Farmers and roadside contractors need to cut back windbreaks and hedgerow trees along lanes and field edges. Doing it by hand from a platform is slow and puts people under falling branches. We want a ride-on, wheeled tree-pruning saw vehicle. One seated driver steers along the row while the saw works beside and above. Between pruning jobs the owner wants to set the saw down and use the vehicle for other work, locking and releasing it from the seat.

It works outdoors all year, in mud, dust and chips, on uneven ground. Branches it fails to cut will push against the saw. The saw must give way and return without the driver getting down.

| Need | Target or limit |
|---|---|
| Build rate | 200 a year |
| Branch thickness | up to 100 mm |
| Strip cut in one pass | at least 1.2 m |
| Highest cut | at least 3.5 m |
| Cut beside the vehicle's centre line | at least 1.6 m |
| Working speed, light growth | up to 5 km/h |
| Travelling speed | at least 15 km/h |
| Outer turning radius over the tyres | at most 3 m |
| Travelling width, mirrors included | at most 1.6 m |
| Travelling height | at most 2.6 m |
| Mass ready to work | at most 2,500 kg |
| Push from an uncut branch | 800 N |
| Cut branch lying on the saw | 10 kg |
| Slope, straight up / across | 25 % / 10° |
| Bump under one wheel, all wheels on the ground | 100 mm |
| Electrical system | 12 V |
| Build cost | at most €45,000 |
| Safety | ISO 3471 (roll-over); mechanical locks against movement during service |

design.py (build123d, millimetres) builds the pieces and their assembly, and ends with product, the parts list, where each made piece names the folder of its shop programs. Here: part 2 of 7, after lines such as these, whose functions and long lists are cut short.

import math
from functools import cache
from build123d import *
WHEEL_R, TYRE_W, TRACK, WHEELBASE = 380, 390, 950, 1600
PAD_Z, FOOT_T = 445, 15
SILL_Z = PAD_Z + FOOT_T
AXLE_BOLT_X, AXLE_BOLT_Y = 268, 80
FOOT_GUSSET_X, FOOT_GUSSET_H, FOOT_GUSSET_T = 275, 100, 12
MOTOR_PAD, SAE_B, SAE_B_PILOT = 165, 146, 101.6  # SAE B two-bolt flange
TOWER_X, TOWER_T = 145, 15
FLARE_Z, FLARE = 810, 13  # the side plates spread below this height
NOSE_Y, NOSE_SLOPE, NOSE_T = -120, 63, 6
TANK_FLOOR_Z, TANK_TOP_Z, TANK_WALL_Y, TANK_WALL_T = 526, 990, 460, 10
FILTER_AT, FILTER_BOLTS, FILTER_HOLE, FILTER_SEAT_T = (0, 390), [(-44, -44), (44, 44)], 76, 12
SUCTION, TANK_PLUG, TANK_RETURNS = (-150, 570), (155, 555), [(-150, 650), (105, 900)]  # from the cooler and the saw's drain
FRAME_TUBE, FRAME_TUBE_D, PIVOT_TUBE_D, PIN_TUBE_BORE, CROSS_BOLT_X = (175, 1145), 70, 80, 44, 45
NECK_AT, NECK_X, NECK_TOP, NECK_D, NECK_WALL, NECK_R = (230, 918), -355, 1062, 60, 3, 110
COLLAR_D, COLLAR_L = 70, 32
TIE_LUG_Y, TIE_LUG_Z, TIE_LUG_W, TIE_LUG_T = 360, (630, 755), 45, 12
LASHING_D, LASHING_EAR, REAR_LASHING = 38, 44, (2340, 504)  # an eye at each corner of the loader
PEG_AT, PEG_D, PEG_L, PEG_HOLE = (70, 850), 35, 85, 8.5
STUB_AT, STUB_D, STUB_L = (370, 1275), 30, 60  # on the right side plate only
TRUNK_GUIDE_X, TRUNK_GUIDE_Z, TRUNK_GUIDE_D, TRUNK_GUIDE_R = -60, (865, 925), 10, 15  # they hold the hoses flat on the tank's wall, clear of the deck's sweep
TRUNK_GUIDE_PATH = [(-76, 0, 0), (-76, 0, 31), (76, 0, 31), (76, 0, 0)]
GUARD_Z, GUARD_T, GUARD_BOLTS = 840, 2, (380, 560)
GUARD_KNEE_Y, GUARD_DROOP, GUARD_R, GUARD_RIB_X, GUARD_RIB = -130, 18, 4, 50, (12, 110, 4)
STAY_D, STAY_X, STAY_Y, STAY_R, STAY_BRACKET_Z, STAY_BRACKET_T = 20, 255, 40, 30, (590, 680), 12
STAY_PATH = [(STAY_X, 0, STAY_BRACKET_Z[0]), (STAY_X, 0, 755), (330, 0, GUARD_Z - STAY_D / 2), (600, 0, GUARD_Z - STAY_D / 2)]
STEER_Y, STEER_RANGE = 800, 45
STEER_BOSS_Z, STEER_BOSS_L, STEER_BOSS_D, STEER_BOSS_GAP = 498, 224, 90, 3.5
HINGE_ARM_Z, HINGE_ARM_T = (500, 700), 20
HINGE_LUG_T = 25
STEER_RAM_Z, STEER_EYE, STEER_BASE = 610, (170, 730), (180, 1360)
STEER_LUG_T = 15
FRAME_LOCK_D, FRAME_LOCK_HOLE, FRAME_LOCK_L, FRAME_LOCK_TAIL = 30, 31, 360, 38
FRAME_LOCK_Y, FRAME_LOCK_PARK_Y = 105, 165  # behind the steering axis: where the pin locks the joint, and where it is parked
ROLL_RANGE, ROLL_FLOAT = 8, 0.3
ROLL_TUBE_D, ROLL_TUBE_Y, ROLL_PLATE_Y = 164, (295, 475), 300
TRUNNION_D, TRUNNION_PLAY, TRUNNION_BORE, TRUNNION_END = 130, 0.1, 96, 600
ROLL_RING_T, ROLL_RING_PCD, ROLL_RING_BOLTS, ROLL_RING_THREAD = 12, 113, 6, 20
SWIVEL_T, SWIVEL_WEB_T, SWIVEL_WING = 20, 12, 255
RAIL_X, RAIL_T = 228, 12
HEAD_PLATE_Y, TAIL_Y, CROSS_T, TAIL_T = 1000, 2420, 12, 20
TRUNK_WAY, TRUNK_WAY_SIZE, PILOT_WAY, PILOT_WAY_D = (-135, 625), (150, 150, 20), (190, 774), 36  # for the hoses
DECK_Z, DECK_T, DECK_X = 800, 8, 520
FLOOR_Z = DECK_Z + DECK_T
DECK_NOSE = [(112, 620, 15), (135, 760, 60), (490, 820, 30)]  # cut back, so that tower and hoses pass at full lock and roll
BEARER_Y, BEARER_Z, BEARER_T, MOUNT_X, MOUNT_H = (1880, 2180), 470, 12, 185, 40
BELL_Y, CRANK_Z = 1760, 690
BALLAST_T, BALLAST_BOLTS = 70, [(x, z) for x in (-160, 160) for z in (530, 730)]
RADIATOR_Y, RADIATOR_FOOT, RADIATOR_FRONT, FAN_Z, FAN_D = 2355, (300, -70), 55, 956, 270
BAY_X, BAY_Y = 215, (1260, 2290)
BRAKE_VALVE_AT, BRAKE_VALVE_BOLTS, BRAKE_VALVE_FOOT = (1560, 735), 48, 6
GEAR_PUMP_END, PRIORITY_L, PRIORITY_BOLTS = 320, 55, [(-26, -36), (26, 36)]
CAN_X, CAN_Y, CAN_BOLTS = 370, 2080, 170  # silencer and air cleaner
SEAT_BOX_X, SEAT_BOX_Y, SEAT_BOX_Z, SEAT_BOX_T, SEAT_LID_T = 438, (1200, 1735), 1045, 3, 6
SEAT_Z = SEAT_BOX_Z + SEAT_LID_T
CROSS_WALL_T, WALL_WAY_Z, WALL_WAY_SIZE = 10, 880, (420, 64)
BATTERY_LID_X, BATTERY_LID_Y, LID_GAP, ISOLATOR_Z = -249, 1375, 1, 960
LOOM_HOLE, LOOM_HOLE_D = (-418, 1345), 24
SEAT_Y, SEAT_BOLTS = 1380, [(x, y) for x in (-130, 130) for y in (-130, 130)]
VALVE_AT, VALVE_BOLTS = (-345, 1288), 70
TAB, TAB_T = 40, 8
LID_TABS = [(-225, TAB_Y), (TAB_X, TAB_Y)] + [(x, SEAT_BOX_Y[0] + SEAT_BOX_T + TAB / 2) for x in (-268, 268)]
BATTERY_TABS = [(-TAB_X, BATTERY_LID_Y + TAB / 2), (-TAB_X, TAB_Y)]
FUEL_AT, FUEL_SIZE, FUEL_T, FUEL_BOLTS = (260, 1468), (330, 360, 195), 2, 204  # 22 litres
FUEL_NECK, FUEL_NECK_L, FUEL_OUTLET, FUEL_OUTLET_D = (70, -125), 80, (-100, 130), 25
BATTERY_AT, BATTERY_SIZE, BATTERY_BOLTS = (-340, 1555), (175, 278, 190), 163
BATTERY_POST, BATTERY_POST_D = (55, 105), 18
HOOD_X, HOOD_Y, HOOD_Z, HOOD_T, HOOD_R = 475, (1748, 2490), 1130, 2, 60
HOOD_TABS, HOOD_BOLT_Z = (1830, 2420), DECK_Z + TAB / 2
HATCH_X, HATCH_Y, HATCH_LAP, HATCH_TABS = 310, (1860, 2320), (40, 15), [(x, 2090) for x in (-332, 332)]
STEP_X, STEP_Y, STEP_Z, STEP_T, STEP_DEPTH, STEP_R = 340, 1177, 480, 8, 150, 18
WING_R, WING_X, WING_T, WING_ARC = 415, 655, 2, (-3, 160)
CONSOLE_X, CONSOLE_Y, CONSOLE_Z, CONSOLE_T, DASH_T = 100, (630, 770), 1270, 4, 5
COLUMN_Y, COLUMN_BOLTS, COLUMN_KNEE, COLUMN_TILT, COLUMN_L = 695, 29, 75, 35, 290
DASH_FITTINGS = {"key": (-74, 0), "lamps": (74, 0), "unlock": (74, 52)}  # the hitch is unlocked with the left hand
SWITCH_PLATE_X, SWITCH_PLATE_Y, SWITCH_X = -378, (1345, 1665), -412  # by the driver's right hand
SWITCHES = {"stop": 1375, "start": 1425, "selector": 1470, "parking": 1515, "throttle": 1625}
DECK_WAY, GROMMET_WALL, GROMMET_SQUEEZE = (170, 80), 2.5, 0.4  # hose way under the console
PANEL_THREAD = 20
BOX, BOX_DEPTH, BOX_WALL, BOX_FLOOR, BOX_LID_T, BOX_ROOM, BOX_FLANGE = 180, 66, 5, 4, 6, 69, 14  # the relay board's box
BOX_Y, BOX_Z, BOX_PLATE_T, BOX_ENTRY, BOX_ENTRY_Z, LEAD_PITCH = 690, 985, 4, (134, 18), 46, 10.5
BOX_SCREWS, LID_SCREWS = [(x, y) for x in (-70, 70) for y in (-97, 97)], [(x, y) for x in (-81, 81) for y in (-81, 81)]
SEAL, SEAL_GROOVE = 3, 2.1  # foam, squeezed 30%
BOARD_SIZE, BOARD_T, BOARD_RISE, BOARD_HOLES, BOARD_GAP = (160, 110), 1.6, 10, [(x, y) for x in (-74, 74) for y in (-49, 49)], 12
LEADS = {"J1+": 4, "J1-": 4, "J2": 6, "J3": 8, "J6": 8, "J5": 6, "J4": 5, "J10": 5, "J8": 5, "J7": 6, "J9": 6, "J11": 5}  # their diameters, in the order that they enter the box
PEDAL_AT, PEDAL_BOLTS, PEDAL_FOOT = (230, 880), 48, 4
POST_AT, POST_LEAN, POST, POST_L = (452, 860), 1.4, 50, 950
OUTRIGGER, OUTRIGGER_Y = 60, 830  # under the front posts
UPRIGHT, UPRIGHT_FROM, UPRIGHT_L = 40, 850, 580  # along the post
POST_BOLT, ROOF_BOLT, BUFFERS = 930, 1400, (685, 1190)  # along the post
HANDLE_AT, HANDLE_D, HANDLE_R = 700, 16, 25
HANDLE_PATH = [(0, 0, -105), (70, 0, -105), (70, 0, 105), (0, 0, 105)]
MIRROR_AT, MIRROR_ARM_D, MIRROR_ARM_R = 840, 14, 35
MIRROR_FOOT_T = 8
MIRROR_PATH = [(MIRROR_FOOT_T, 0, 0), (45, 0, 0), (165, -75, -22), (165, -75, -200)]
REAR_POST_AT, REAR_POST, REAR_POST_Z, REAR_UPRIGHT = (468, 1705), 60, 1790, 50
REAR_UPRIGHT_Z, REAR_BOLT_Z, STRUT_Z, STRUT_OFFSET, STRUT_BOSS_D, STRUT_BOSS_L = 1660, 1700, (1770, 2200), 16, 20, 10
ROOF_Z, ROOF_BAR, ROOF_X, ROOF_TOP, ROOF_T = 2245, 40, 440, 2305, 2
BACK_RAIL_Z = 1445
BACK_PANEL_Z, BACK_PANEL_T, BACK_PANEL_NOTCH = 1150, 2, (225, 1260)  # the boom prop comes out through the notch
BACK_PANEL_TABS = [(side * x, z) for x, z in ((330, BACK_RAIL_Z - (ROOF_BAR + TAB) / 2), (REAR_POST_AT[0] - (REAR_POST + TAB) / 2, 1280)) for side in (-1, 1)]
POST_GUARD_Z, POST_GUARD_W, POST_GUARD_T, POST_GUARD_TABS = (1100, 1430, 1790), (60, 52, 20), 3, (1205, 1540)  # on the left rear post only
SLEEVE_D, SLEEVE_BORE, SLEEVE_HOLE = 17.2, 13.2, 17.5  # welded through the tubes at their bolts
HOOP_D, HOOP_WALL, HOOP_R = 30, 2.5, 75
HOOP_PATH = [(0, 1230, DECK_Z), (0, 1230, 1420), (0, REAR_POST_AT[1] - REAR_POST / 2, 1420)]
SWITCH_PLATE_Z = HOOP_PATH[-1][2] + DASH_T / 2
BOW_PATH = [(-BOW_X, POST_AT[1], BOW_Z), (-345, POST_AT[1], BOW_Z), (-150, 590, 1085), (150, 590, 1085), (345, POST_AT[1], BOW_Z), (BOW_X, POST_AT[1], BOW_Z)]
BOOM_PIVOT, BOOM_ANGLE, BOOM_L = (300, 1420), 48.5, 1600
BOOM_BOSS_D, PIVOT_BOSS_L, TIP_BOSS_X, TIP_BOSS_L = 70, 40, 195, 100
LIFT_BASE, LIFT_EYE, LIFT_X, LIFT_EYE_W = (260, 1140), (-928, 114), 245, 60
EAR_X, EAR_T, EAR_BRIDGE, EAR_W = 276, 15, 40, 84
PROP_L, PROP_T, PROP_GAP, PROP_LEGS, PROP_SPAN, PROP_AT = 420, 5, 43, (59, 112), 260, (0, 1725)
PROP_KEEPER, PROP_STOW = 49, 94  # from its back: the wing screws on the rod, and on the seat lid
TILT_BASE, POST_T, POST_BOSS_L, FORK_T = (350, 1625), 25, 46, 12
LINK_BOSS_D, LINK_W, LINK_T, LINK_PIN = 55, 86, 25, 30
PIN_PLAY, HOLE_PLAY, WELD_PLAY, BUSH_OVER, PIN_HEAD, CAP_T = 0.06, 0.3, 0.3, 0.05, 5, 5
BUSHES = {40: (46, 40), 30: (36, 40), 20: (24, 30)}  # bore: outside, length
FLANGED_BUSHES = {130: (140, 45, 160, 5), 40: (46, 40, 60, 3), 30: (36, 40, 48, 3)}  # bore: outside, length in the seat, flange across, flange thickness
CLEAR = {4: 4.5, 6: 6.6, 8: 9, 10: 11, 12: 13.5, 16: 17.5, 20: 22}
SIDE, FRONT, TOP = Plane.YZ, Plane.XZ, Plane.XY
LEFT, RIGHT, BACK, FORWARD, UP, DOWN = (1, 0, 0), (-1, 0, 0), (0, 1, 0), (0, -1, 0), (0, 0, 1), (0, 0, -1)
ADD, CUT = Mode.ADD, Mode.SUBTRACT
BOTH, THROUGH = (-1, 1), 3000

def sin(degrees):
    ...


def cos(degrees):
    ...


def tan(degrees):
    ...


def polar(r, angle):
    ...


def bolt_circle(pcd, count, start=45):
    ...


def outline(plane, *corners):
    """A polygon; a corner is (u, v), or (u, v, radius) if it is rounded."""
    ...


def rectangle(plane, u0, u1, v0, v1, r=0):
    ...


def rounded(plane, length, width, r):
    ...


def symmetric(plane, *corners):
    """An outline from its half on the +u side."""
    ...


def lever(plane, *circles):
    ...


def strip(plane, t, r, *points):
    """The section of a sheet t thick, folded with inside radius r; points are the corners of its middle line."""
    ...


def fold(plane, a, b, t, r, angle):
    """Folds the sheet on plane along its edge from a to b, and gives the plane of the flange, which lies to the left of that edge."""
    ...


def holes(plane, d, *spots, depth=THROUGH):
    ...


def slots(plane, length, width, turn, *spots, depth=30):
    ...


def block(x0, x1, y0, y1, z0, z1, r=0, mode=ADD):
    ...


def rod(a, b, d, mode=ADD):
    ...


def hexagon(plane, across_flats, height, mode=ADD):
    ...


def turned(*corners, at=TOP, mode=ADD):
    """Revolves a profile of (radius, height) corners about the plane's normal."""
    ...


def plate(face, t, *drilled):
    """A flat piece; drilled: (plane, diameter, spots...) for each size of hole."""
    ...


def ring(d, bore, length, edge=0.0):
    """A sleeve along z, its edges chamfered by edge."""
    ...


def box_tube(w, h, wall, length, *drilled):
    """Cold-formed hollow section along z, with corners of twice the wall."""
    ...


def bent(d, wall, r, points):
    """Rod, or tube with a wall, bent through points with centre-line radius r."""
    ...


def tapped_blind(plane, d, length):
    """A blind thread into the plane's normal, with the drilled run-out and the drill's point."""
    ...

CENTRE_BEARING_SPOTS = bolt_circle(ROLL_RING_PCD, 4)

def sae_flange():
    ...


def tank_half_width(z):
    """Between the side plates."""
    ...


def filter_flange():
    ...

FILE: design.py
def roll_bearer(y, top, *drilled):
    """A cross plate between the side plates; it hangs below them round the roll tube."""
    face = symmetric(FRONT.offset(-y - TANK_WALL_T), (65, WHEEL_R - ROLL_TUBE_D / 2 - 26, 60), (tank_half_width(SILL_Z), SILL_Z), *top)
    return plate(face, TANK_WALL_T, (FRONT, ROLL_TUBE_D + WELD_PLAY, (0, WHEEL_R)), *drilled)


def make_tank_wall():
    top = [(TOWER_X, FLARE_Z - 7), (TOWER_X, TANK_TOP_Z - NOSE_T)]
    return roll_bearer(TANK_WALL_Y, top, (FRONT, 30, SUCTION), (FRONT, 20, TANK_PLUG), (FRONT, 16, *TANK_RETURNS))


def make_roll_plate():
    return roll_bearer(ROLL_PLATE_Y, [(tank_half_width(TANK_FLOOR_Z), TANK_FLOOR_Z)])


def make_roll_tube():
    return ring(ROLL_TUBE_D, FLANGED_BUSHES[TRUNNION_D][0], ROLL_TUBE_Y[1] - ROLL_TUBE_Y[0], 1)


def make_axle_foot():
    return plate(rectangle(TOP, -78, 24, -110, 110, 12), FOOT_T, (TOP, CLEAR[20], (0, -AXLE_BOLT_Y), (0, AXLE_BOLT_Y)))


def side_plate_face(z):
    """On the outside of the left one."""
    return tank_half_width(z) + TOWER_T / cos(FLARE), z


def make_foot_gusset():
    top = side_plate_face(SILL_Z + FOOT_GUSSET_H)
    face = outline(FRONT.offset(-FOOT_GUSSET_T / 2), side_plate_face(SILL_Z + 10), (side_plate_face(SILL_Z)[0] + 8, SILL_Z), (FOOT_GUSSET_X, SILL_Z), (FOOT_GUSSET_X, SILL_Z + 12), (top[0] + 12, top[1]), top)
    return plate(face, FOOT_GUSSET_T)


def make_stay_bracket():
    edge = [(STAY_X - STAY_D / 2, z) for z in STAY_BRACKET_Z]
    return plate(outline(FRONT.offset(-STAY_BRACKET_T / 2), *edge, *map(side_plate_face, STAY_BRACKET_Z[::-1])), STAY_BRACKET_T)


# ---- Swivel: it steers on the rear frame, and the front frame rolls on it
ROLL_THRUST = FLANGED_BUSHES[TRUNNION_D][3] + ROLL_FLOAT
TRUNNION_Y, SWIVEL_Y = ROLL_TUBE_Y[0] - ROLL_THRUST, ROLL_TUBE_Y[1] + ROLL_THRUST
SWIVEL_X, SWIVEL_BACK, SWIVEL_TOP = TRUNNION_D / 2, SWIVEL_Y + SWIVEL_T, HINGE_ARM_Z[1] + HINGE_ARM_T
TRUNNION_L, ROLL_RING_SPOTS = TRUNNION_END - TRUNNION_Y, bolt_circle(ROLL_RING_PCD, ROLL_RING_BOLTS, 0)


def make_trunnion():
    with BuildPart() as part:
        add(ring(TRUNNION_D - TRUNNION_PLAY, TRUNNION_BORE, TRUNNION_L, 1))
        for spot in ROLL_RING_SPOTS:
            tapped_blind(Plane((*spot, 0)), 8, ROLL_RING_THREAD)
        for spot in CENTRE_BEARING_SPOTS:
            tapped_blind(Plane((*spot, TRUNNION_L), z_dir=DOWN), 8, ROLL_RING_THREAD)
    return part.part


def make_roll_ring():
    return plate(Face(Wire.make_circle(ROLL_TUBE_D / 2)), ROLL_RING_T, (TOP, TRUNNION_BORE - 2), (TOP, CLEAR[8], *ROLL_RING_SPOTS))


def make_swivel_plate():
    """The heels of the front frame's side plates land flat on its wings."""
    x, z, neck = tank_half_width(SILL_Z), SILL_Z - WHEEL_R, SWIVEL_X + SWIVEL_WEB_T
    x, z = x * cos(ROLL_RANGE) + z * sin(ROLL_RANGE), WHEEL_R + z * cos(ROLL_RANGE) - x * sin(ROLL_RANGE)
    wing = lambda u: z + (u - x) * tan(FLARE - ROLL_RANGE)
    face = symmetric(FRONT.offset(-SWIVEL_BACK), (60, WHEEL_R - 90, 50), (SWIVEL_WING, WHEEL_R, 15), (SWIVEL_WING, wing(SWIVEL_WING), 2), (neck, wing(neck), 20), (neck, SWIVEL_TOP))
    return plate(face, SWIVEL_T, (FRONT, TRUNNION_D + WELD_PLAY, (0, WHEEL_R)))


def make_swivel_web():
    rear, low = STEER_Y - 100, WHEEL_R - 30
    return plate(outline(SIDE, (SWIVEL_BACK, low), (TRUNNION_END + 15, low, 20), (rear, HINGE_ARM_Z[0], 40), (rear, SWIVEL_TOP), (SWIVEL_BACK, SWIVEL_TOP)), SWIVEL_WEB_T)


def make_hinge_arm():
    """Its tail takes the frame lock pin."""
    root = SWIVEL_BACK - STEER_Y
    face = lever(TOP, (-SWIVEL_X, root, 0), (SWIVEL_X, root, 0), (1, 0, SWIVEL_X - 1), (0, FRAME_LOCK_Y, FRAME_LOCK_TAIL), (-1, 0, SWIVEL_X - 1))
    return plate(face, HINGE_ARM_T, (TOP, STEER_BOSS_D + WELD_PLAY), (TOP, FRAME_LOCK_HOLE, (0, FRAME_LOCK_Y)))


def make_steering_boss():
    return ring(STEER_BOSS_D, FLANGED_BUSHES[40][0], STEER_BOSS_L, 1)


def make_steering_lever():
    eye = (STEER_EYE[0], STEER_EYE[1] - STEER_Y)
    return plate(lever(TOP, (0, 0, 68), (*eye, 32)), STEER_LUG_T, (TOP, STEER_BOSS_D + WELD_PLAY), (TOP, 25, eye))


# ---- Tower
def make_frame_tube():
    return ring(FRAME_TUBE_D, FRAME_TUBE_D - 16, 2 * TOWER_X)


def pin_tube(d):
    with BuildPart() as part:
        add(ring(d, PIN_TUBE_BORE, 2 * TOWER_X))
        holes(SIDE, CLEAR[10], (0, TOWER_X + CROSS_BOLT_X))
    return part.part


def make_foot_tube():
    """Joins the lift cylinders' feet, so that their moments cancel."""
    return pin_tube(FRAME_TUBE_D)


def make_pivot_tube():
    """Round the boom's pin; it takes most of the tilt cylinder's thrust into the side plates."""
    return pin_tube(PIVOT_TUBE_D)


TYPE_PLATE_Y, TYPE_PLATE_T = 150, 8


def make_tilt_post():
    """Stands on the two lower cross tubes, and the pivot tube runs through it."""
    y, z = TILT_BASE
    face = outline(SIDE.offset(-POST_T / 2), (TYPE_PLATE_Y, 1150), (TYPE_PLATE_Y, 1295, 20), (y - 50, z + 75, 42), (y + 58, z + 75, 42), (y + 32, 1400, 150), (LIFT_BASE[0] + 20, 1150))
    return plate(face, POST_T, (SIDE, FRAME_TUBE_D + WELD_PLAY, FRAME_TUBE, LIFT_BASE), (SIDE, PIVOT_TUBE_D + WELD_PLAY, BOOM_PIVOT), (SIDE, LINK_BOSS_D + WELD_PLAY, TILT_BASE))


def make_post_boss():
    return ring(LINK_BOSS_D, BUSHES[LINK_PIN][0], POST_BOSS_L, 1)


def make_type_plate():
    return plate(rectangle(FRONT, -62, 62, -33, 33, 4), TYPE_PLATE_T, (FRONT, 4, *[(x, z) for x in (-50, 50) for z in (-21, 21)]))


def make_lamp_bracket():
    return plate(lever(FRONT, (0, 0, 20), (0, 45, 16)), TYPE_PLATE_T, (FRONT, 8))


def make_hose_guide():
    return ring(12, 0, 70)


def make_lift_ear():
    return plate(outline(SIDE, (-EAR_W / 2, -EAR_W / 2, EAR_W / 2), (EAR_BRIDGE + EAR_T, -EAR_W / 2), (EAR_BRIDGE + EAR_T, EAR_W / 2), (-EAR_W / 2, EAR_W / 2, EAR_W / 2)), EAR_T, (SIDE, 40))


def ear_bridge(root):
    return plate(rectangle(FRONT.offset(-EAR_BRIDGE - EAR_T), (root - EAR_X) / 2, (EAR_X - root) / 2, 8 - EAR_W / 2, EAR_W / 2 - 8), EAR_T)


def make_foot_bridge():
    return ear_bridge(TOWER_X + TOWER_T)


def make_foot_boss():
    return ring(BOOM_BOSS_D, 40, LIFT_X - LIFT_EYE_W / 2 - 1 - TOWER_X - TOWER_T, 1)


NECK_PATH = [(-TOWER_X - TOWER_T, *NECK_AT), (NECK_X, *NECK_AT), (NECK_X, NECK_AT[0], NECK_TOP)]


def make_filler_neck():
    return bent(NECK_D, NECK_WALL, NECK_R, NECK_PATH)


def make_neck_collar():
    return ring(COLLAR_D, NECK_D + WELD_PLAY, COLLAR_L, 1)


def make_tie_lug():
    """On the left side plate only."""
    low, high = map(side_plate_face, TIE_LUG_Z)
    face = outline(FRONT.offset(-TIE_LUG_Y), low, (low[0] + TIE_LUG_W, low[1], 20), (high[0] + TIE_LUG_W - 15, high[1], 5), high)
    return plate(face, TIE_LUG_T, (FRONT, 16, (low[0] + 15, low[1] + 28)))


def make_filler_cap():
    plug = NECK_D / 2 - NECK_WALL + 0.4
    with BuildPart() as part:
        turned((0, 28), (30, 28, 5), (36, 14), (42, 12, 2), (42, 0, 2), (plug, 0), (plug, -20), (plug - 2.5, -24), (0, -24))
    return part.part


def make_peg():
    with BuildPart() as part:
        add(ring(PEG_D, 0, PEG_L))
        holes(FRONT, PEG_HOLE, (0, 35), (0, 62))
    return part.part


def make_tower_stub():
    return ring(STUB_D, 0, STUB_L)


def make_mudguard_stay():
    with BuildPart() as part:
        add(bent(STAY_D, 0, STAY_R, STAY_PATH))
        holes(TOP, 8, *[(x, 0) for x in GUARD_BOLTS])
    return part.part


def make_front_mudguard():
    half, skirt, r = 152, 56, GUARD_R

    def facet(plane, length, start, end):
        extrude(rectangle(plane, -half, half, 0, length), GUARD_T)
        for side in BOTH:
            ends = [(side * half, length - 3), (side * half, 3)][::side]
            flange, reach = fold(plane, *ends, GUARD_T, r, -45), length / 2 - 3
            first, last = (end, start)[::side]
            extrude(outline(flange, (-reach, 0), (reach, 0), (reach - last, skirt), (first - reach, skirt)), GUARD_T)

    top = Plane((0, GUARD_KNEE_Y, 0))
    with BuildPart() as part:
        facet(top, 300, 5, 16)
        facet(fold(top, (half, 0), (-half, 0), GUARD_T, r, -GUARD_DROOP), 125, 5, 25)
        facet(fold(top, (-half, 300), (half, 300), GUARD_T, r, -44), 330, 16, 25)
        holes(TOP, CLEAR[8], *[(s * (GUARD_BOLTS[1] - GUARD_BOLTS[0]) / 2, y * STAY_Y) for s in BOTH for y in BOTH])
    return part.part


def make_mudguard_rib():
    width, length, t = GUARD_RIB
    return plate(rectangle(TOP, -width / 2, width / 2, 0, length, 3), t)


def make_return_filter():
    with BuildPart() as part:
        extrude(filter_flange(), 10)
        turned((0, -130), (36, -130, 8), (36, 10), (44, 10), (44, 55, 8), (25, 66), (0, 66))
        hexagon(TOP.offset(66), 27, 12)
        rod((0, 0, 36), (0, 62, 36), 34)
        holes(TOP, CLEAR[8], *FILTER_BOLTS)
    return part.part


def make_suction_fitting():
    with BuildPart() as part:
        hexagon(TOP, 41, 10)
        rod((0, 0, -14), (0, 0, 40), 30)
        holes(TOP, 24)
    return part.part


def make_drain_plug():
    with BuildPart() as part:
        hexagon(TOP, 27, 9)
        rod((0, 0, -12), (0, 0, 0), 20)
    return part.part


def make_tank_coupler():
    with BuildPart() as part:
        rod((0, 0, -30), (0, 0, 0), 16)
        hexagon(TOP, 24, 9)
        turned((0, 9), (9, 9), (9, 16), (12, 16), (12, 44), (0, 44))
        holes(TOP, 10)
    return part.part


def make_trunk_guide():
    return bent(TRUNK_GUIDE_D, 0, TRUNK_GUIDE_R, TRUNK_GUIDE_PATH)


def make_work_lamp():
    with BuildPart() as part:
        turned((0, -TYPE_PLATE_T), (4, -TYPE_PLATE_T), (4, 0), (16, 0), (40, 18, 15), (43, 48), (45, 48), (45, 58, 2), (36, 58), (36, 54), (20, 59, 30), (0, 60))
    return part.part


# ==== Rear frame
BRAKE_VALVE_SPOTS = [(BRAKE_VALVE_AT[0] + side * BRAKE_VALVE_BOLTS, BRAKE_VALVE_AT[1]) for side in BOTH]


def make_frame_rail():
    with BuildPart() as part:
        extrude(rectangle(SIDE, HEAD_PLATE_Y + CROSS_T, TAIL_Y, SILL_Z, DECK_Z), RAIL_T)
        slots(SIDE, 180, 110, 0, (2040, 680))  # to the oil filter and the starter, well ahead of the fan
        holes(SIDE, 6, *BRAKE_VALVE_SPOTS)
        holes(SIDE, LASHING_D, REAR_LASHING)
    return part.part


def make_head_plate():
    with BuildPart() as part:
        extrude(symmetric(FRONT.offset(-HEAD_PLATE_Y - CROSS_T), (260, SILL_Z), (260, 600, 40), (490, 728, 15), (490, DECK_Z)), CROSS_T)
        extrude(rectangle(FRONT.offset(-HEAD_PLATE_Y), 70, 226, STEER_RAM_Z - 55, STEER_RAM_Z + 55, 20), 20, both=True, mode=CUT)
        extrude(rounded(FRONT.offset(-HEAD_PLATE_Y) * Pos(*TRUNK_WAY), *TRUNK_WAY_SIZE), 20, both=True, mode=CUT)
        holes(FRONT, PILOT_WAY_D, *[(side * PILOT_WAY[0], PILOT_WAY[1]) for side in BOTH])
    return part.part


def make_tail_plate():
    return plate(rectangle(FRONT.offset(-TAIL_Y - TAIL_T), -260, 260, SILL_Z, DECK_Z), TAIL_T, (FRONT, 20, *BALLAST_BOLTS))


def make_hinge_lug():
    root = HEAD_PLATE_Y - STEER_Y
    return plate(lever(TOP, (RAIL_X, root, 0), (-RAIL_X, root, 0), (0, 0, 65)), HINGE_LUG_T, (TOP, 40), (TOP, FRAME_LOCK_HOLE, (0, FRAME_LOCK_Y), (0, FRAME_LOCK_PARK_Y)))


FRAME_LOCK_HEAD_D, FRAME_LOCK_HEAD, FRAME_LOCK_GRIP = 42, 22, (4, 12, 28)  # the grip's groove: level, width, diameter


def make_frame_lock_pin():
    """ISO 10570: dropped through the deck, both hinge lugs and both hinge arms, it holds the frames straight for service and transport."""
    r, head, (z, width, grip) = FRAME_LOCK_D / 2, FRAME_LOCK_HEAD_D / 2, FRAME_LOCK_GRIP
    with BuildPart() as part:
        turned((0, FRAME_LOCK_HEAD), (head - 1, FRAME_LOCK_HEAD), (head, FRAME_LOCK_HEAD - 1), (head, z + width), (grip / 2, z + width), (grip / 2, z), (head, z), (head, 0),
               (r, 0), (r, 14 - FRAME_LOCK_L), (r - 5, -FRAME_LOCK_L), (0, -FRAME_LOCK_L))
    return part.part


def make_steering_anchor():
    root = RAIL_X - STEER_BASE[0]
    return plate(lever(TOP, (root, -30, 0), (root, 120, 0), (0, 0, 32)), STEER_LUG_T, (TOP, 25))


def make_engine_bearer():
    return plate(rectangle(TOP, -RAIL_X, RAIL_X, -45, 45), BEARER_T, (TOP, 10, (-MOUNT_X, 0), (MOUNT_X, 0)))


def make_outrigger():
    """Takes a front post's foot back to the head plate."""
    return box_tube(OUTRIGGER, OUTRIGGER, 4, HEAD_PLATE_Y - OUTRIGGER_Y)


def make_step():
    x, z, front = STEP_X + STEP_T / 2, STEP_Z - STEP_T / 2, HEAD_PLATE_Y + CROSS_T
    with BuildPart() as part:
        extrude(strip(FRONT.offset(-STEP_Y), STEP_T, STEP_R, (x, DECK_Z), (x, z), (STEP_X + STEP_DEPTH, z)), STEP_Y - front)
        slots(TOP.offset(z), 115, 16, 90, *[(STEP_X + 56 + 34 * k, (STEP_Y + front) / 2) for k in range(3)])  # mud falls through
    return part.part


DECK_BOLTS = {
    "radiator": [(s * RADIATOR_FOOT[0], RADIATOR_Y + RADIATOR_FOOT[1]) for s in BOTH],
    "cans": [(s * CAN_X, CAN_Y + y * CAN_BOLTS) for s in BOTH for y in BOTH],
    "fuel": [(FUEL_AT[0], FUEL_AT[1] + y * FUEL_BOLTS) for y in BOTH],
    "battery": [(BATTERY_AT[0], BATTERY_AT[1] + y * BATTERY_BOLTS) for y in BOTH],
    "pedals": [(s * PEDAL_AT[0] + x * PEDAL_BOLTS, PEDAL_AT[1]) for s in BOTH for x in BOTH],
}


def make_deck():
    with BuildPart() as part:
        extrude(symmetric(TOP.offset(DECK_Z), *DECK_NOSE, (490, 1130, 30), (DECK_X, 1180, 30), (DECK_X, HOOD_Y[0], 30), (HOOD_X + 10, HOOD_Y[0] + 60, 30), (HOOD_X + 10, HOOD_Y[1] + 10, 15)), DECK_T)
        block(-BAY_X, BAY_X, *BAY_Y, DECK_Z, FLOOR_Z, 20, CUT)  # engine bay
        holes(TOP, 56, (0, STEER_Y + 1))  # the steering pin goes in here
        holes(TOP, FRAME_LOCK_HOLE + 1, (0, STEER_Y + FRAME_LOCK_Y), (0, STEER_Y + FRAME_LOCK_PARK_Y))
        slots(TOP.offset(DECK_Z), *DECK_WAY, 0, (0, COLUMN_Y))
        holes(TOP, 50, (-CAN_X, CAN_Y + 110))  # tail pipe
        holes(TOP, 40, *[(side * PEDAL_AT[0], PEDAL_AT[1]) for side in BOTH])  # the pedals' ports
        holes(TOP, HOOP_D + WELD_PLAY, *[(side * REAR_POST_AT[0], HOOP_PATH[0][1]) for side in BOTH])
        with Locations(*[(side * (HOOD_X - HOOD_T - TAB_T / 2), y, DECK_Z) for side in BOTH for y in HOOD_TABS]):  # slots for the hood's tabs
            Box(TAB_T + WELD_PLAY, TAB + WELD_PLAY, 3 * DECK_T, mode=CUT)
        holes(TOP, 8, *sum(DECK_BOLTS.values(), []))
    return part.part


def make_grommet(length, width, r=None):
    """A push-in edge guard for an opening of that size, round-ended unless r is given; its collar lies on the sheet."""
    with BuildPart() as part:
        for grow, height, mode in ((8, 3, ADD), (GROMMET_SQUEEZE, -10, ADD), (-2 * GROMMET_WALL, 20, CUT)):
            extrude(rounded(TOP, length + grow, width + grow, (r or width / 2) + grow / 2), height, both=mode == CUT, mode=mode)
    return part.part


def make_tube_plug(size, wall, r):
    """For the end of a tube whose outside corners have the radius r."""
    bore = size - 2 * wall + GROMMET_SQUEEZE
    with BuildPart() as part:
        extrude(rounded(TOP, size, size, r), 3)
        extrude(rounded(TOP, bore, bore, r - (size - bore) / 2), -10)
    return part.part


def make_tab():
    return plate(rectangle(TOP, -TAB / 2, TAB / 2, -TAB / 2, TAB / 2, 3), TAB_T, (TOP, 8))


def make_seat_box():
    x, y = SEAT_BOX_X - SEAT_BOX_T / 2, SEAT_BOX_Y[0] + SEAT_BOX_T / 2
    return plate(strip(TOP.offset(FLOOR_Z), SEAT_BOX_T, 4, (-x, SEAT_BOX_Y[1]), (-x, y), (x, y), (x, SEAT_BOX_Y[1])), SEAT_BOX_Z - FLOOR_Z, (FRONT, PANEL_THREAD + HOLE_PLAY, (0, ISOLATOR_Z)))


CROSS_WALL_BACK = SEAT_BOX_Y[1] + CROSS_WALL_T


def make_cross_wall():
    """Ties the rear posts' feet together and to the rails, so that a roll-over doesn't bend the deck."""
    x, wall = REAR_POST_AT[0] + REAR_POST / 2, FRONT.offset(-CROSS_WALL_BACK)
    with BuildPart() as part:
        extrude(rectangle(wall, -x, x, FLOOR_Z, SEAT_BOX_Z), CROSS_WALL_T)
        slots(wall, *WALL_WAY_SIZE, 0, (0, WALL_WAY_Z))
    return part.part


FUEL_NECK_AT = (FUEL_AT[0] + FUEL_NECK[0], FUEL_AT[1] + FUEL_NECK[1])
PROP_SCREWS = [(PROP_AT[0] + side * PROP_SPAN / 2, PROP_AT[1] - PROP_STOW) for side in BOTH]

def make_seat_lid():
    with BuildPart() as part:
        x, front, notch = SEAT_BOX_X - LID_GAP, SEAT_BOX_Y[0], (BATTERY_LID_X + LID_GAP, BATTERY_LID_Y - LID_GAP)
        extrude(outline(TOP.offset(SEAT_BOX_Z), (-x, front, 7), (x, front, 7), (x, CROSS_WALL_BACK, 7), (notch[0], CROSS_WALL_BACK, 3), (*notch, 3), (-x, notch[1], 3)), SEAT_LID_T)
        holes(TOP, CLEAR[8], *LID_TABS, *[(x, SEAT_Y + y) for x, y in SEAT_BOLTS], *[(VALVE_AT[0], VALVE_AT[1] + y * VALVE_BOLTS) for y in BOTH])
        holes(TOP, NECK_D + 6, FUEL_NECK_AT)
        holes(TOP, 20, (0, SEAT_Y))  # seat switch lead
        holes(TOP, LOOM_HOLE_D, LOOM_HOLE)
        holes(TOP, 8, *PROP_SCREWS)
        block(VALVE_AT[0] - 45, VALVE_AT[0] + 45, VALVE_AT[1] - 50, VALVE_AT[1] + 50, SEAT_BOX_Z, SEAT_Z, 10, CUT)  # hose way
    return part.part


def make_battery_lid():
    return plate(rectangle(TOP.offset(SEAT_BOX_Z), LID_GAP - SEAT_BOX_X, BATTERY_LID_X, BATTERY_LID_Y, CROSS_WALL_BACK, 5), SEAT_LID_T, (TOP, CLEAR[8], *BATTERY_TABS))


SWITCH_SPOTS = {name: (SWITCH_X, y) for name, y in SWITCHES.items()}


def make_switch_plate():
    return plate(rectangle(TOP.offset(SWITCH_PLATE_Z - DASH_T), HOOP_D / 2 - REAR_POST_AT[0], SWITCH_PLATE_X, *SWITCH_PLATE_Y, 10), DASH_T, (TOP, PANEL_THREAD, *SWITCH_SPOTS.values()))


def make_rear_mudguard():
    with BuildPart() as part:
        revolve(rectangle(TOP * Rot(-WING_ARC[0], 0, 0), 0, WING_X - RAIL_X - RAIL_T, -WING_R - WING_T, -WING_R), Axis((0, 0, 0), RIGHT), WING_ARC[1] - WING_ARC[0])
    return part.part


def make_mudguard_skirt():
    with BuildPart() as part:
        revolve(rectangle(TOP * Rot(-WING_ARC[0], 0, 0), 0, WING_T, -WING_R - WING_T, 26 - WING_R), Axis((0, 0, 0), RIGHT), WING_ARC[1] - WING_ARC[0])
    return part.part


def make_console():
    x, y = CONSOLE_X - CONSOLE_T / 2, CONSOLE_Y[0] + CONSOLE_T / 2
    with BuildPart() as part:
        extrude(strip(TOP.offset(FLOOR_Z), CONSOLE_T, 4, (-x, CONSOLE_Y[1]), (-x, y), (x, y), (x, CONSOLE_Y[1])), CONSOLE_Z - FLOOR_Z)
    return part.part


COLUMN_BOLT_SPOTS = [(x * COLUMN_BOLTS, y * COLUMN_BOLTS) for x in BOTH for y in BOTH]
CONSOLE_TABS = (FLOOR_Z + TAB / 2, CONSOLE_Z - TAB / 2)


def make_dash():
    column = TOP * Pos(0, COLUMN_Y)
    return plate(rectangle(TOP.offset(CONSOLE_Z), -CONSOLE_X - 5, CONSOLE_X + 5, CONSOLE_Y[0] - 5, CONSOLE_Y[1] + 5, 10), DASH_T,
                 (column, 45), (column, CLEAR[10], *COLUMN_BOLT_SPOTS), (column, PANEL_THREAD, *DASH_FITTINGS.values()))


def make_console_cover():
    return plate(rectangle(FRONT.offset(-CONSOLE_Y[1] - 2), -CONSOLE_X, CONSOLE_X, FLOOR_Z + 1, CONSOLE_Z - 1, 4), 2, (FRONT, CLEAR[8], *[(0, z) for z in CONSOLE_TABS]))


def make_relay_board():
    return plate(rectangle(TOP, -BOARD_SIZE[0] / 2, BOARD_SIZE[0] / 2, -BOARD_SIZE[1] / 2, BOARD_SIZE[1] / 2), BOARD_T, (TOP, 4.3, *BOARD_HOLES))


def make_box_plate():
    """Across the console: the steering hoses run in front of it, and the relay box hangs behind."""
    return plate(rounded(TOP, 2 * (CONSOLE_X - CONSOLE_T), BOX + 2 * BOX_FLANGE, 3), -BOX_PLATE_T, (TOP, 4, *BOX_SCREWS))


def box_room(level, grow=0):
    """The inside of the relay box; the lid's screws stand outside it, in the corners."""
    wall, corner = BOX / 2 - BOX_WALL + grow, BOX_ROOM + grow
    quarter = [(wall, corner, 2 + grow), (corner, corner, 6 - grow), (corner, wall, 2 + grow)]
    return outline(TOP.offset(level), *[(u * cos(a) - v * sin(a), u * sin(a) + v * cos(a), r) for a in (0, 90, 180, 270) for u, v, r in quarter])


BOARD_SPOTS, BOX_ENTRY_PLANE = [(x, y + BOARD_RISE) for x, y in BOARD_HOLES], Plane((0, -BOX / 2, BOX_ENTRY_Z), x_dir=LEFT, z_dir=FORWARD)
LEAD_X = {name: (k - (len(LEADS) - 1) / 2) * LEAD_PITCH for k, name in enumerate(LEADS)}


def make_box_seal():
    with BuildPart() as part:
        extrude(box_room(BOX_DEPTH - SEAL_GROOVE, 1 + SEAL), SEAL)
        extrude(box_room(BOX_DEPTH - SEAL_GROOVE, 1), SEAL, mode=CUT)
    return part.part


def make_relay_box():
    with BuildPart() as part:
        extrude(rounded(TOP, BOX, BOX, 8), BOX_DEPTH)
        extrude(rounded(TOP, BOX - 2 * BOX_FLANGE, BOX + 2 * BOX_FLANGE, 6), BOX_FLOOR)
        extrude(box_room(BOX_FLOOR), BOX_DEPTH, mode=CUT)
        add(make_box_seal(), mode=CUT)
        for spot in BOARD_SPOTS:
            rod((*spot, BOX_FLOOR), (*spot, BOARD_GAP), 9)
        holes(TOP.offset(BOARD_GAP), 4, *BOARD_SPOTS, depth=8)
        holes(TOP.offset(BOX_DEPTH), 4, *LID_SCREWS, depth=12)
        holes(TOP, CLEAR[4], *BOX_SCREWS)
        slots(BOX_ENTRY_PLANE, *BOX_ENTRY, 0, (0, 0), depth=BOX_WALL)
    return part.part


def make_relay_box_lid():
    return plate(rounded(TOP.offset(BOX_DEPTH), BOX, BOX, 8), BOX_LID_T, (TOP, CLEAR[4], *LID_SCREWS))


def make_cable_entry():
    """It fills its slot, and grips each lead in a hole of its own."""
    length, width = BOX_ENTRY
    with BuildPart() as part:
        for grow, height in ((8, 3), (GROMMET_SQUEEZE, -10)):
            extrude(rounded(TOP, length + grow, width + grow, (width + grow) / 2), height)
        for name, d in LEADS.items():
            holes(TOP, d, (LEAD_X[name], 0))
    return part.part


def make_hood():
    x, z = HOOD_X - HOOD_T / 2, HOOD_Z - HOOD_T / 2
    with BuildPart() as part:
        extrude(strip(FRONT.offset(-HOOD_Y[1]), HOOD_T, HOOD_R, (-x, FLOOR_Z), (-x, z), (x, z), (x, FLOOR_Z)), HOOD_Y[1] - HOOD_Y[0])
        holes(SIDE, CLEAR[8], *[(y, HOOD_BOLT_Z) for y in HOOD_TABS])
        slots(SIDE, 190, 10, 70, *[(1900 + 22 * k, 950) for k in range(18)], depth=HOOD_X)  # air intake
        block(-HATCH_X, HATCH_X, *HATCH_Y, HOOD_Z - HOOD_T, HOOD_Z, 30, CUT)
        holes(TOP, CLEAR[8], *HATCH_TABS)
    return part.part


def make_hood_hatch():
    """Lifts off for the oil filler, the radiator's cap and core, and the air cleaner."""
    x, y = HATCH_X + HATCH_LAP[0], HATCH_LAP[1]
    return plate(rectangle(TOP.offset(HOOD_Z), -x, x, HATCH_Y[0] - y, HATCH_Y[1] + y, 30), HOOD_T, (TOP, CLEAR[8], *HATCH_TABS))


def hood_end(y):
    x, z = HOOD_X - HOOD_T, HOOD_Z - HOOD_T
    extrude(symmetric(FRONT.offset(-y), (x, FLOOR_Z), (x, z, HOOD_R)), HOOD_T)


def make_hood_bulkhead():
    with BuildPart() as part:
        hood_end(HOOD_Y[0] + HOOD_T + 3)
        extrude(rectangle(FRONT.offset(-HOOD_Y[0]), -300, 300, 700, 980, 30), 20, both=True, mode=CUT)
    return part.part


def make_hood_grille():
    with BuildPart() as part:
        hood_end(HOOD_Y[1] - 3)
        slots(FRONT.offset(-HOOD_Y[1]), 275, 10, 0, *[(x, 830 + 16 * k) for x in (-290, 0, 290) for k in range(17)])
    return part.part


def make_ballast():
    return plate(symmetric(FRONT.offset(-TAIL_Y - TAIL_T - BALLAST_T), (330, 440, 80), (HOOD_X, 620, 80), (HOOD_X, DECK_Z - 5, 20)), BALLAST_T, (FRONT, CLEAR[20], *BALLAST_BOLTS))


def make_fuel_trough():
    w, length, h = FUEL_SIZE
    x = w / 2 - FUEL_T / 2
    with BuildPart() as part:
        extrude(strip(FRONT.offset(FUEL_T - length / 2), FUEL_T, 2, (-x, h - FUEL_T), (-x, FUEL_T / 2), (x, FUEL_T / 2), (x, h - FUEL_T)), length - 2 * FUEL_T)
        fillet(part.edges().filter_by(Axis.X).group_by(Axis.Z)[-1], 3)
    return part.part


def make_fuel_tank_top():
    w, length, h = FUEL_SIZE
    y, z, foot = length / 2 - FUEL_T / 2, h - FUEL_T / 2, FUEL_BOLTS + 14
    with BuildPart() as part:
        extrude(strip(SIDE, FUEL_T, 2, (-foot, FUEL_T / 2), (-y, FUEL_T / 2), (-y, z), (y, z), (y, FUEL_T / 2), (foot, FUEL_T / 2)), w / 2 + 2, both=True)
        holes(TOP, CLEAR[8], (0, -FUEL_BOLTS), (0, FUEL_BOLTS))
        holes(TOP, NECK_D - 2 * NECK_WALL, FUEL_NECK)
        holes(TOP, FUEL_OUTLET_D, FUEL_OUTLET)
    return part.part


def make_fuel_neck():
    return ring(NECK_D, NECK_D - 2 * NECK_WALL, FUEL_NECK_L)


def make_fuel_pickup():
    """Its dip tube ends 8 above the tank's floor."""
    bush, depth = (FUEL_OUTLET_D + GROMMET_SQUEEZE) / 2, FUEL_SIZE[2] - FUEL_T - 8
    with BuildPart() as part:
        turned((3, 20), (12, 20), (12, 4), (18, 4), (18, 0), (bush, 0), (bush, -8), (6, -14), (6, -depth), (3, -depth))
    return part.part


def make_terminal_fuse():
    with BuildPart() as part:
        block(-14, 44, -14, 14, 0, 16, 6)
        rod((32, 0, 16), (32, 0, 22), 6)
        holes(TOP, BATTERY_POST_D - 0.04)
    return part.part


def make_battery():
    w, length, h = BATTERY_SIZE
    with BuildPart() as part:
        block(-w / 2, w / 2, -length / 2, length / 2, 0, h, 6)
        for y in BOTH:
            rod(*[(BATTERY_POST[0], y * BATTERY_POST[1], z) for z in (h, h + 18)], BATTERY_POST_D)
    return part.part


def make_battery_strap():
    w, length, h = BATTERY_SIZE
    y, foot = length / 2 + 4.5, BATTERY_BOLTS + 14
    with BuildPart() as part:
        extrude(strip(SIDE, 3, 3, (-foot, 1.5), (-y, 1.5), (-y, h + 1.5), (y, h + 1.5), (y, 1.5), (foot, 1.5)), 20, both=True)
        block(-w / 2, w / 2, -15, 15, h, h + 3)
        for side in BOTH:  # lips
            extrude(rectangle(fold(TOP.offset(h), (side * w / 2, side * 15), (side * w / 2, -side * 15), 3, 3, -90), -15, 15, 0, 20), 3)
        holes(TOP, CLEAR[8], (0, -BATTERY_BOLTS), (0, BATTERY_BOLTS))
    return part.part


# ---- Engine and hydraulics, bought
ENGINE_FEET = [(x * MOUNT_X, y) for x in BOTH for y in BEARER_Y]
ENGINE_FOOT_Z, ENGINE_FOOT_T = BEARER_Z + BEARER_T + MOUNT_H, 12


def make_engine():
    with BuildPart() as part:
        block(-105, 105, 1850, 2220, 510, 600, 25)  # sump
        block(-125, 125, 1830, 2230, 595, 900, 15)  # crankcase
        block(-105, 105, 1850, 2210, 900, 990, 12)  # head
        block(-75, 75, 1865, 2195, 990, 1050, 30)  # rocker cover
        rod((30, 2150, 1050), (30, 2150, 1072), 45)  # oil filler
        rod((0, BELL_Y, CRANK_Z), (0, 1830, CRANK_Z), 300)  # flywheel housing
        rod((0, 2230, CRANK_Z), (0, 2262, CRANK_Z), 120)  # crank pulley
        rod((0, 2205, FAN_Z), (0, 2300, FAN_Z), 90)  # water pump and fan hub
        for angle in range(0, 360, 60):
            extrude(outline(FRONT.offset(-2298) * (Pos(0, FAN_Z) * Rot(0, 0, angle)), (30, -15), (FAN_D / 2 - 4, -42, 12), (FAN_D / 2 - 4, 42, 12), (30, 15)), 20)
        rod((165, 2040, 890), (165, 2150, 890), 110)  # alternator
        rod((165, 2150, 890), (165, 2155, 890), 60)
        rod((-160, 1925, 700), (-160, 2110, 700), 85)  # starter
        rod((-150, 1925, 765), (-150, 2030, 765), 55)
        rod((120, 2000, 690), (205, 2000, 690), 76)  # oil filter
        for side in BOTH:  # manifolds
            rod((side * 120, 1920, 955), (side * 120, 2140, 955), 50)
        for y in BEARER_Y:
            block(-MOUNT_X - 25, MOUNT_X + 25, y - 25, y + 25, ENGINE_FOOT_Z, ENGINE_FOOT_Z + ENGINE_FOOT_T, 10)
        holes(TOP.offset(ENGINE_FOOT_Z), CLEAR[10], *ENGINE_FEET, depth=20)
        holes(FRONT.offset(-BELL_Y), 12, (-SAE_B / 2, CRANK_Z), (SAE_B / 2, CRANK_Z), depth=25)
        holes(FRONT.offset(-BELL_Y), SAE_B_PILOT, (0, CRANK_Z), depth=10)
        holes(FRONT.offset(-BELL_Y), 22.1, (0, CRANK_Z), depth=45)  # the flywheel's splined coupling
    return part.part


def make_engine_mount():
    with BuildPart() as part:
        turned((0, -BEARER_T), (5, -BEARER_T), (5, 0), (30, 0), (26, MOUNT_H / 2, 40), (30, MOUNT_H), (0, MOUNT_H))
        holes(TOP.offset(MOUNT_H), 10, depth=16)
    return part.part


def make_pump_set():
    with BuildPart() as part:
        sae_flange()
        rod((0, 0, -41), (0, 0, 0), 22)
        block(-55, 55, -75, 85, 15, 210, 15)  # variable piston pump
        block(-40, 40, 85, 105, 60, 150, 6)  # its servo
        block(-45, 45, -55, 55, 210, GEAR_PUMP_END, 25)  # gear pump
        holes(TOP.offset(GEAR_PUMP_END), 8, *PRIORITY_BOLTS, depth=20)
    return part.part


def make_priority_valve():
    """It sits on the gear pump's ports, and its relief returns to the pump's inlet."""
    with BuildPart() as part:
        block(-45, 45, -52, 52, 0, PRIORITY_L, 6)
        hexagon(SIDE.offset(45) * Pos(25, PRIORITY_L / 2), 24, 22)  # relief cartridge
        holes(TOP, CLEAR[8], *PRIORITY_BOLTS)
    return part.part


def make_brake_valve():
    with BuildPart() as part:
        block(-BRAKE_VALVE_BOLTS - 10, BRAKE_VALVE_BOLTS + 10, -15, 15, 0, BRAKE_VALVE_FOOT, 5)
        block(-35, 35, -30, 30, 0, 45, 3)
        rod((0, 0, 45), (0, 0, 95), 36)  # coil
        holes(TOP, CLEAR[6], (-BRAKE_VALVE_BOLTS, 0), (BRAKE_VALVE_BOLTS, 0))
    return part.part


def make_radiator():
    """Its foam-edged frame fills the hood, so that no hot air gets back to the fan, which runs in the shroud."""
    half, top, foot, front = 440, 1102, FLOOR_Z + 4, -RADIATOR_FRONT
    with BuildPart() as part:
        block(-half, half, front, 32, foot, top, 6)
        extrude(symmetric(FRONT.offset(12), (HOOD_X - HOOD_T - 0.5, FLOOR_Z), (HOOD_X - HOOD_T - 0.5, HOOD_Z - HOOD_T - 0.5, HOOD_R)), 20)
        rod((0, front, FAN_Z), (0, front - 30, FAN_Z), FAN_D + 20)
        rod((0, front - 30, FAN_Z), (0, -34, FAN_Z), FAN_D + 14, CUT)
        for side in BOTH:
            block(side * RADIATOR_FOOT[0] - 25, side * RADIATOR_FOOT[0] + 25, RADIATOR_FOOT[1] - 15, 32, FLOOR_Z, foot, 6)
        rod((-250, front - 5, top - 30), (-250, front - 5, top + 18), 45)  # filler cap
        for z in range(832, 1080, 16):
            block(20 - half, half - 20, 28, 32, z, z + 8, mode=CUT)
        holes(TOP.offset(foot), CLEAR[8], *[(side * RADIATOR_FOOT[0], RADIATOR_FOOT[1]) for side in BOTH], depth=4)
    return part.part


def can(d):
    """A drum on a foot, with a stub for its hose."""
    rod((0, -145, d / 2 + 20), (0, 145, d / 2 + 20), d)
    block(-22, 22, -CAN_BOLTS - 16, CAN_BOLTS + 16, 0, 4, 6)
    for y in BOTH:
        block(-20, 20, y * 70 - 4, y * 70 + 4, 4, 30)
    rod((0, -60, d / 2), (0, -60, d + 40), 42)
    holes(TOP, CLEAR[8], (0, -CAN_BOLTS), (0, CAN_BOLTS), depth=5)


def make_silencer():
    with BuildPart() as part:
        can(140)
        rod((0, 110, 60), (0, 110, -120), 38)
    return part.part


def make_air_cleaner():
    with BuildPart() as part:
        can(130)
    return part.part


def make_control_valve():
    with BuildPart() as part:
        block(-55, 55, -VALVE_BOLTS - 15, VALVE_BOLTS + 15, 0, 90, 10)
        turned((0, 90), (40, 90), (14, 150), (8, 150), (8, 240), (18, 250, 6), (22, 330, 14), (0, 335), at=Plane((0, -30, 0)))  # lift and tilt lever
        turned((0, 90), (6, 90), (6, 220), (15, 230, 5), (15, 260, 10), (0, 260), at=Plane((0, 50, 0)))  # saw lever
        holes(TOP, 8, (0, -VALVE_BOLTS), (0, VALVE_BOLTS), depth=16)
    return part.part


def make_steering_unit():
    with BuildPart() as part:
        block(-42, 42, -42, 42, -130, 0, 8)
        holes(TOP, 10, *COLUMN_BOLT_SPOTS, depth=18)
        hexagon(TOP.offset(-16), 16.2, 16, CUT)
    return part.part


def make_steering_column():
    knee = Plane(Pos(0, 0, COLUMN_KNEE) * Rot(-COLUMN_TILT, 0, 0))
    wheel = knee.offset(COLUMN_L)
    with BuildPart() as part:
        block(-42, 42, -42, 42, 0, 8, 8)
        hexagon(TOP.offset(-20), 16, 20)  # spline
        turned((0, 8), (27, 8), (27, COLUMN_KNEE + 20, 8), (0, COLUMN_KNEE + 20))
        turned((0, -5 - COLUMN_L), (20, -5 - COLUMN_L), (20, -45), (40, -30), (40, -13, 8), (0, -10), at=wheel)
        turned((146, -14, 13), (174, -14, 13), (174, 14, 13), (146, 14, 13), at=wheel)
        for angle in (90, 210, 330):
            rod(wheel.from_local_coords((*polar(25, angle), -23)), wheel.from_local_coords((*polar(160, angle), 0)), 14)
        holes(TOP, CLEAR[10], *COLUMN_BOLT_SPOTS, depth=9)
    return part.part


def panel_bush():
    r = PANEL_THREAD / 2
    turned((0, -40), (r - 1, -40), (r - 1, -DASH_T - 3), (r, -DASH_T - 3), (r, 0), (15, 0), (15, 8), (0, 8))


def make_panel_switch(knob):
    with BuildPart() as part:
        panel_bush()
        turned((0, 8), (7, 8), (7, 18), (knob / 2, 18), (knob / 2, 30, 4), (0, 30))
    return part.part


def make_unlock_button():
    """Sunk in a collar, so that only a finger presses it."""
    with BuildPart() as part:
        panel_bush()
        turned((0, 8), (17, 8), (17, 32, 1), (13, 32, 1), (13, 14), (11, 14), (11, 20, 3), (0, 20))
    return part.part


def make_warning_lamps():
    with BuildPart() as part:
        panel_bush()
        rod((0, 0, 8), (0, 0, 18), 46)
        for x, y in bolt_circle(26, 4):  # glow, oil pressure, coolant, charge
            rod((x, y, 18), (x, y, 20), 11)
    return part.part


def make_hand_throttle():
    with BuildPart() as part:
        panel_bush()
        block(-8, 8, -12, 12, 8, 30, 3)
        rod((-12, 0, 42), (12, 0, 42), 48)  # friction disc
        turned((0, 0), (4, 0), (4, 80), (12, 84, 4), (12, 108, 10), (0, 108), at=Plane(Pos(0, 0, 42) * Rot(15, 0, 0)))
    return part.part


def make_isolator():
    """Its body lies behind the wall, and the nut in front."""
    with BuildPart() as part:
        turned((0, -SEAT_BOX_T - 45), (28, -SEAT_BOX_T - 45), (28, -SEAT_BOX_T), (PANEL_THREAD / 2, -SEAT_BOX_T), (PANEL_THREAD / 2, 12), (8, 12), (8, 34, 3), (0, 34))
    return part.part


def make_isolator_nut():
    with BuildPart() as part:
        hexagon(TOP, 30, 6)
        holes(TOP, PANEL_THREAD)
    return part.part


def make_pedal(heel):
    """The travel pedal rocks: toe for forward, heel for reverse."""
    with BuildPart() as part:
        if heel:
            extrude(outline(SIDE, (40, 4), (130, 45, 4), (125, 56, 4), (40, 22)), 34, both=True)
        block(-PEDAL_BOLTS - 12, PEDAL_BOLTS + 12, -20, 20, 0, PEDAL_FOOT, 6)
        extrude(outline(SIDE, (-45, 0), (60, 0), (60, 20, 4), (-95, 115, 4), (-102, 103, 4), (-45, 60)), 34, both=True)
        holes(TOP, CLEAR[8], (-PEDAL_BOLTS, 0), (PEDAL_BOLTS, 0))
    return part.part


def make_seat():
    with BuildPart() as part:
        block(-170, 170, -170, 170, 0, 25, 20)
        for z in (25, 50, 75):  # suspension bellows
            block(-180, 180, -180, 180, z, z + 14, 30)
            block(-168, 168, -168, 168, z + 14, z + 25, 30)
        with BuildPart(mode=Mode.PRIVATE) as cushion:
            extrude(outline(SIDE, (-235, 100, 20), (205, 100, 20), (225, 555, 30), (150, 565, 35), (115, 330, 300), (100, 175, 25), (-240, 195, 35)), 245, both=True)
            fillet(cushion.faces().filter_by(Axis.X).edges(), 18)
        add(cushion.part)
        block(220, 285, 40, 110, 105, 175, 8)  # the lap belt's reel
        block(255, 259, 52, 98, 175, 235, 1)  # its tongue
        block(-258, -220, 55, 95, 105, 135, 4)
        block(-262, -246, 52, 98, 130, 235, 5)  # its buckle
        holes(TOP, 8, *SEAT_BOLTS, depth=18)
    return part.part


# ==== Protective roof
def make_front_post():
    """Its foot is sawn to stand on the deck; the same piece serves both sides."""
    with BuildPart() as part:
        add(box_tube(POST, POST, 4, POST_L))
        extrude(rectangle(TOP * (Pos(0, 0, POST / 2 * tan(POST_LEAN)) * Rot(0, POST_LEAN, 0)), -POST, POST, -POST, POST), -10, mode=CUT)
        holes(SIDE, CLEAR[12], (0, POST_BOLT))
        holes(FRONT, 4, (0, BUFFERS[0]))
    return part.part


def make_front_upright():
    return box_tube(UPRIGHT, UPRIGHT, 4, UPRIGHT_L, (SIDE, SLEEVE_HOLE, (0, POST_BOLT - UPRIGHT_FROM)), (FRONT, SLEEVE_HOLE, (0, ROOF_BOLT - UPRIGHT_FROM)), (FRONT, 4, (0, BUFFERS[1] - UPRIGHT_FROM)))


def make_front_sleeve():
    return ring(SLEEVE_D, SLEEVE_BORE, UPRIGHT)


def make_rear_sleeve():
    return ring(SLEEVE_D, SLEEVE_BORE, REAR_UPRIGHT)


ROOF_HINGE_T, ROOF_HINGE_SPAN, ROOF_HINGE_REACH = 6, 58, 100
ROOF_HINGE_HOLES = [(0, 0), (0, ROOF_HINGE_SPAN), (-ROOF_HINGE_REACH, ROOF_HINGE_SPAN + ROOF_HINGE_REACH * tan(POST_LEAN))]


def make_roof_hinge():
    """Two bolts hold it square on the roof's bar, so the front posts share a side load."""
    (_, top), (x, z), r = *ROOF_HINGE_HOLES[1:], 19
    face = outline(FRONT, (r, -r, r - 1), (r, top + r, r - 1), (x - r, z + r, r - 1), (x - r, z - r, r - 1), (-r, top - r, 8), (-r, -r, r - 1))
    return plate(face, ROOF_HINGE_T, (FRONT, CLEAR[12], *ROOF_HINGE_HOLES))


def post_place(side):
    """At the foot of a front post, with z along it."""
    return Pos(side * POST_AT[0], POST_AT[1], FLOOR_Z) * Rot(0, -side * POST_LEAN, 0) * Rot(0, 0, 90 - 90 * side) * Pos(0, 0, -POST / 2 * tan(POST_LEAN))


ROOF_BAR_BOLTS = [(post_place(1) * Pos(x, 0, ROOF_BOLT + z)).position for x, z in ROOF_HINGE_HOLES[1:]]
ROOF_RAIL_Y = (POST_AT[1] + ROOF_BAR / 2, REAR_POST_AT[1] - REAR_UPRIGHT / 2)
ROOF_RAIL_X = ROOF_X - 70


def make_roof_front_bar():
    return box_tube(ROOF_BAR, ROOF_BAR, 3, 2 * ROOF_X, (FRONT, SLEEVE_HOLE, *[(ROOF_Z + ROOF_BAR / 2 - bolt.Z, ROOF_X + s * bolt.X) for bolt in ROOF_BAR_BOLTS for s in BOTH]))


def make_roof_rail():
    return box_tube(ROOF_BAR, ROOF_BAR, 3, ROOF_RAIL_Y[1] - ROOF_RAIL_Y[0])


def mitre(z, way):
    """Saws the end at z to 45 degrees, the long side toward +x."""
    extrude(rectangle(Plane((0, 0, z), x_dir=BACK, z_dir=(-1, 0, way)), -100, 100, -100, 100), 100, mode=CUT)


def make_roof_rear_bar():
    length = 2 * REAR_POST_AT[0] + REAR_UPRIGHT
    with BuildPart() as part:
        add(box_tube(REAR_UPRIGHT, REAR_UPRIGHT, 4, length))
        mitre(REAR_UPRIGHT / 2, -1)
        mitre(length - REAR_UPRIGHT / 2, 1)
    return part.part


def make_rear_upright():
    length = ROOF_TOP - REAR_UPRIGHT_Z
    with BuildPart() as part:
        add(box_tube(REAR_UPRIGHT, REAR_UPRIGHT, 4, length))
        mitre(length - REAR_UPRIGHT / 2, 1)
        holes(FRONT, SLEEVE_HOLE, (0, REAR_BOLT_Z - REAR_UPRIGHT_Z))
    return part.part


def make_rear_post():
    with BuildPart() as part:
        add(box_tube(REAR_POST, REAR_POST, 4, REAR_POST_Z - FLOOR_Z))
        holes(FRONT, CLEAR[12], (0, REAR_BOLT_Z - FLOOR_Z))
    return part.part


def make_back_rail():
    return box_tube(ROOF_BAR, ROOF_BAR, 3, 2 * REAR_POST_AT[0] - REAR_POST)


def make_back_panel():
    """Behind the seat, between the rear posts."""
    x, (notch, top) = REAR_POST_AT[0] - REAR_POST / 2 - LID_GAP, BACK_PANEL_NOTCH
    return plate(symmetric(FRONT, (notch, top, 30), (notch, BACK_PANEL_Z, 10), (x, BACK_PANEL_Z, 10), (x, BACK_RAIL_Z, 10)), BACK_PANEL_T, (FRONT, CLEAR[8], *BACK_PANEL_TABS))


def make_post_guard():
    (foot, knee, top), widths = POST_GUARD_Z, POST_GUARD_W
    face = outline(FRONT, (LID_GAP, foot), (widths[0], foot, 5), (widths[1], knee, 100), (widths[2], top, 15), (LID_GAP, top))
    return plate(face, POST_GUARD_T, (FRONT, CLEAR[8], *[(TAB / 2, z) for z in POST_GUARD_TABS]))


def make_roof_sheet():
    return plate(rectangle(TOP, -ROOF_RAIL_X - 5, ROOF_RAIL_X + 5, POST_AT[1] - 5, ROOF_RAIL_Y[1] - 15, 10), ROOF_T)


def make_side_hoop():
    return bent(HOOP_D, HOOP_WALL, HOOP_R, HOOP_PATH)


def make_footwell_bow():
    return bent(HOOP_D, HOOP_WALL, HOOP_R, BOW_PATH)


def make_grab_handle():
    return bent(HANDLE_D, 0, HANDLE_R, HANDLE_PATH)


def make_mirror_foot():
    return plate(rectangle(SIDE, -17, 17, -22, 36, 5), MIRROR_FOOT_T)


MIRROR_PATHS = {side: [(side * x, y, z) for x, y, z in MIRROR_PATH] for side in BOTH}


def make_left_mirror_arm():
    return bent(MIRROR_ARM_D, 0, MIRROR_ARM_R, MIRROR_PATHS[1])


def make_right_mirror_arm():
    return bent(MIRROR_ARM_D, 0, MIRROR_ARM_R, MIRROR_PATHS[-1])
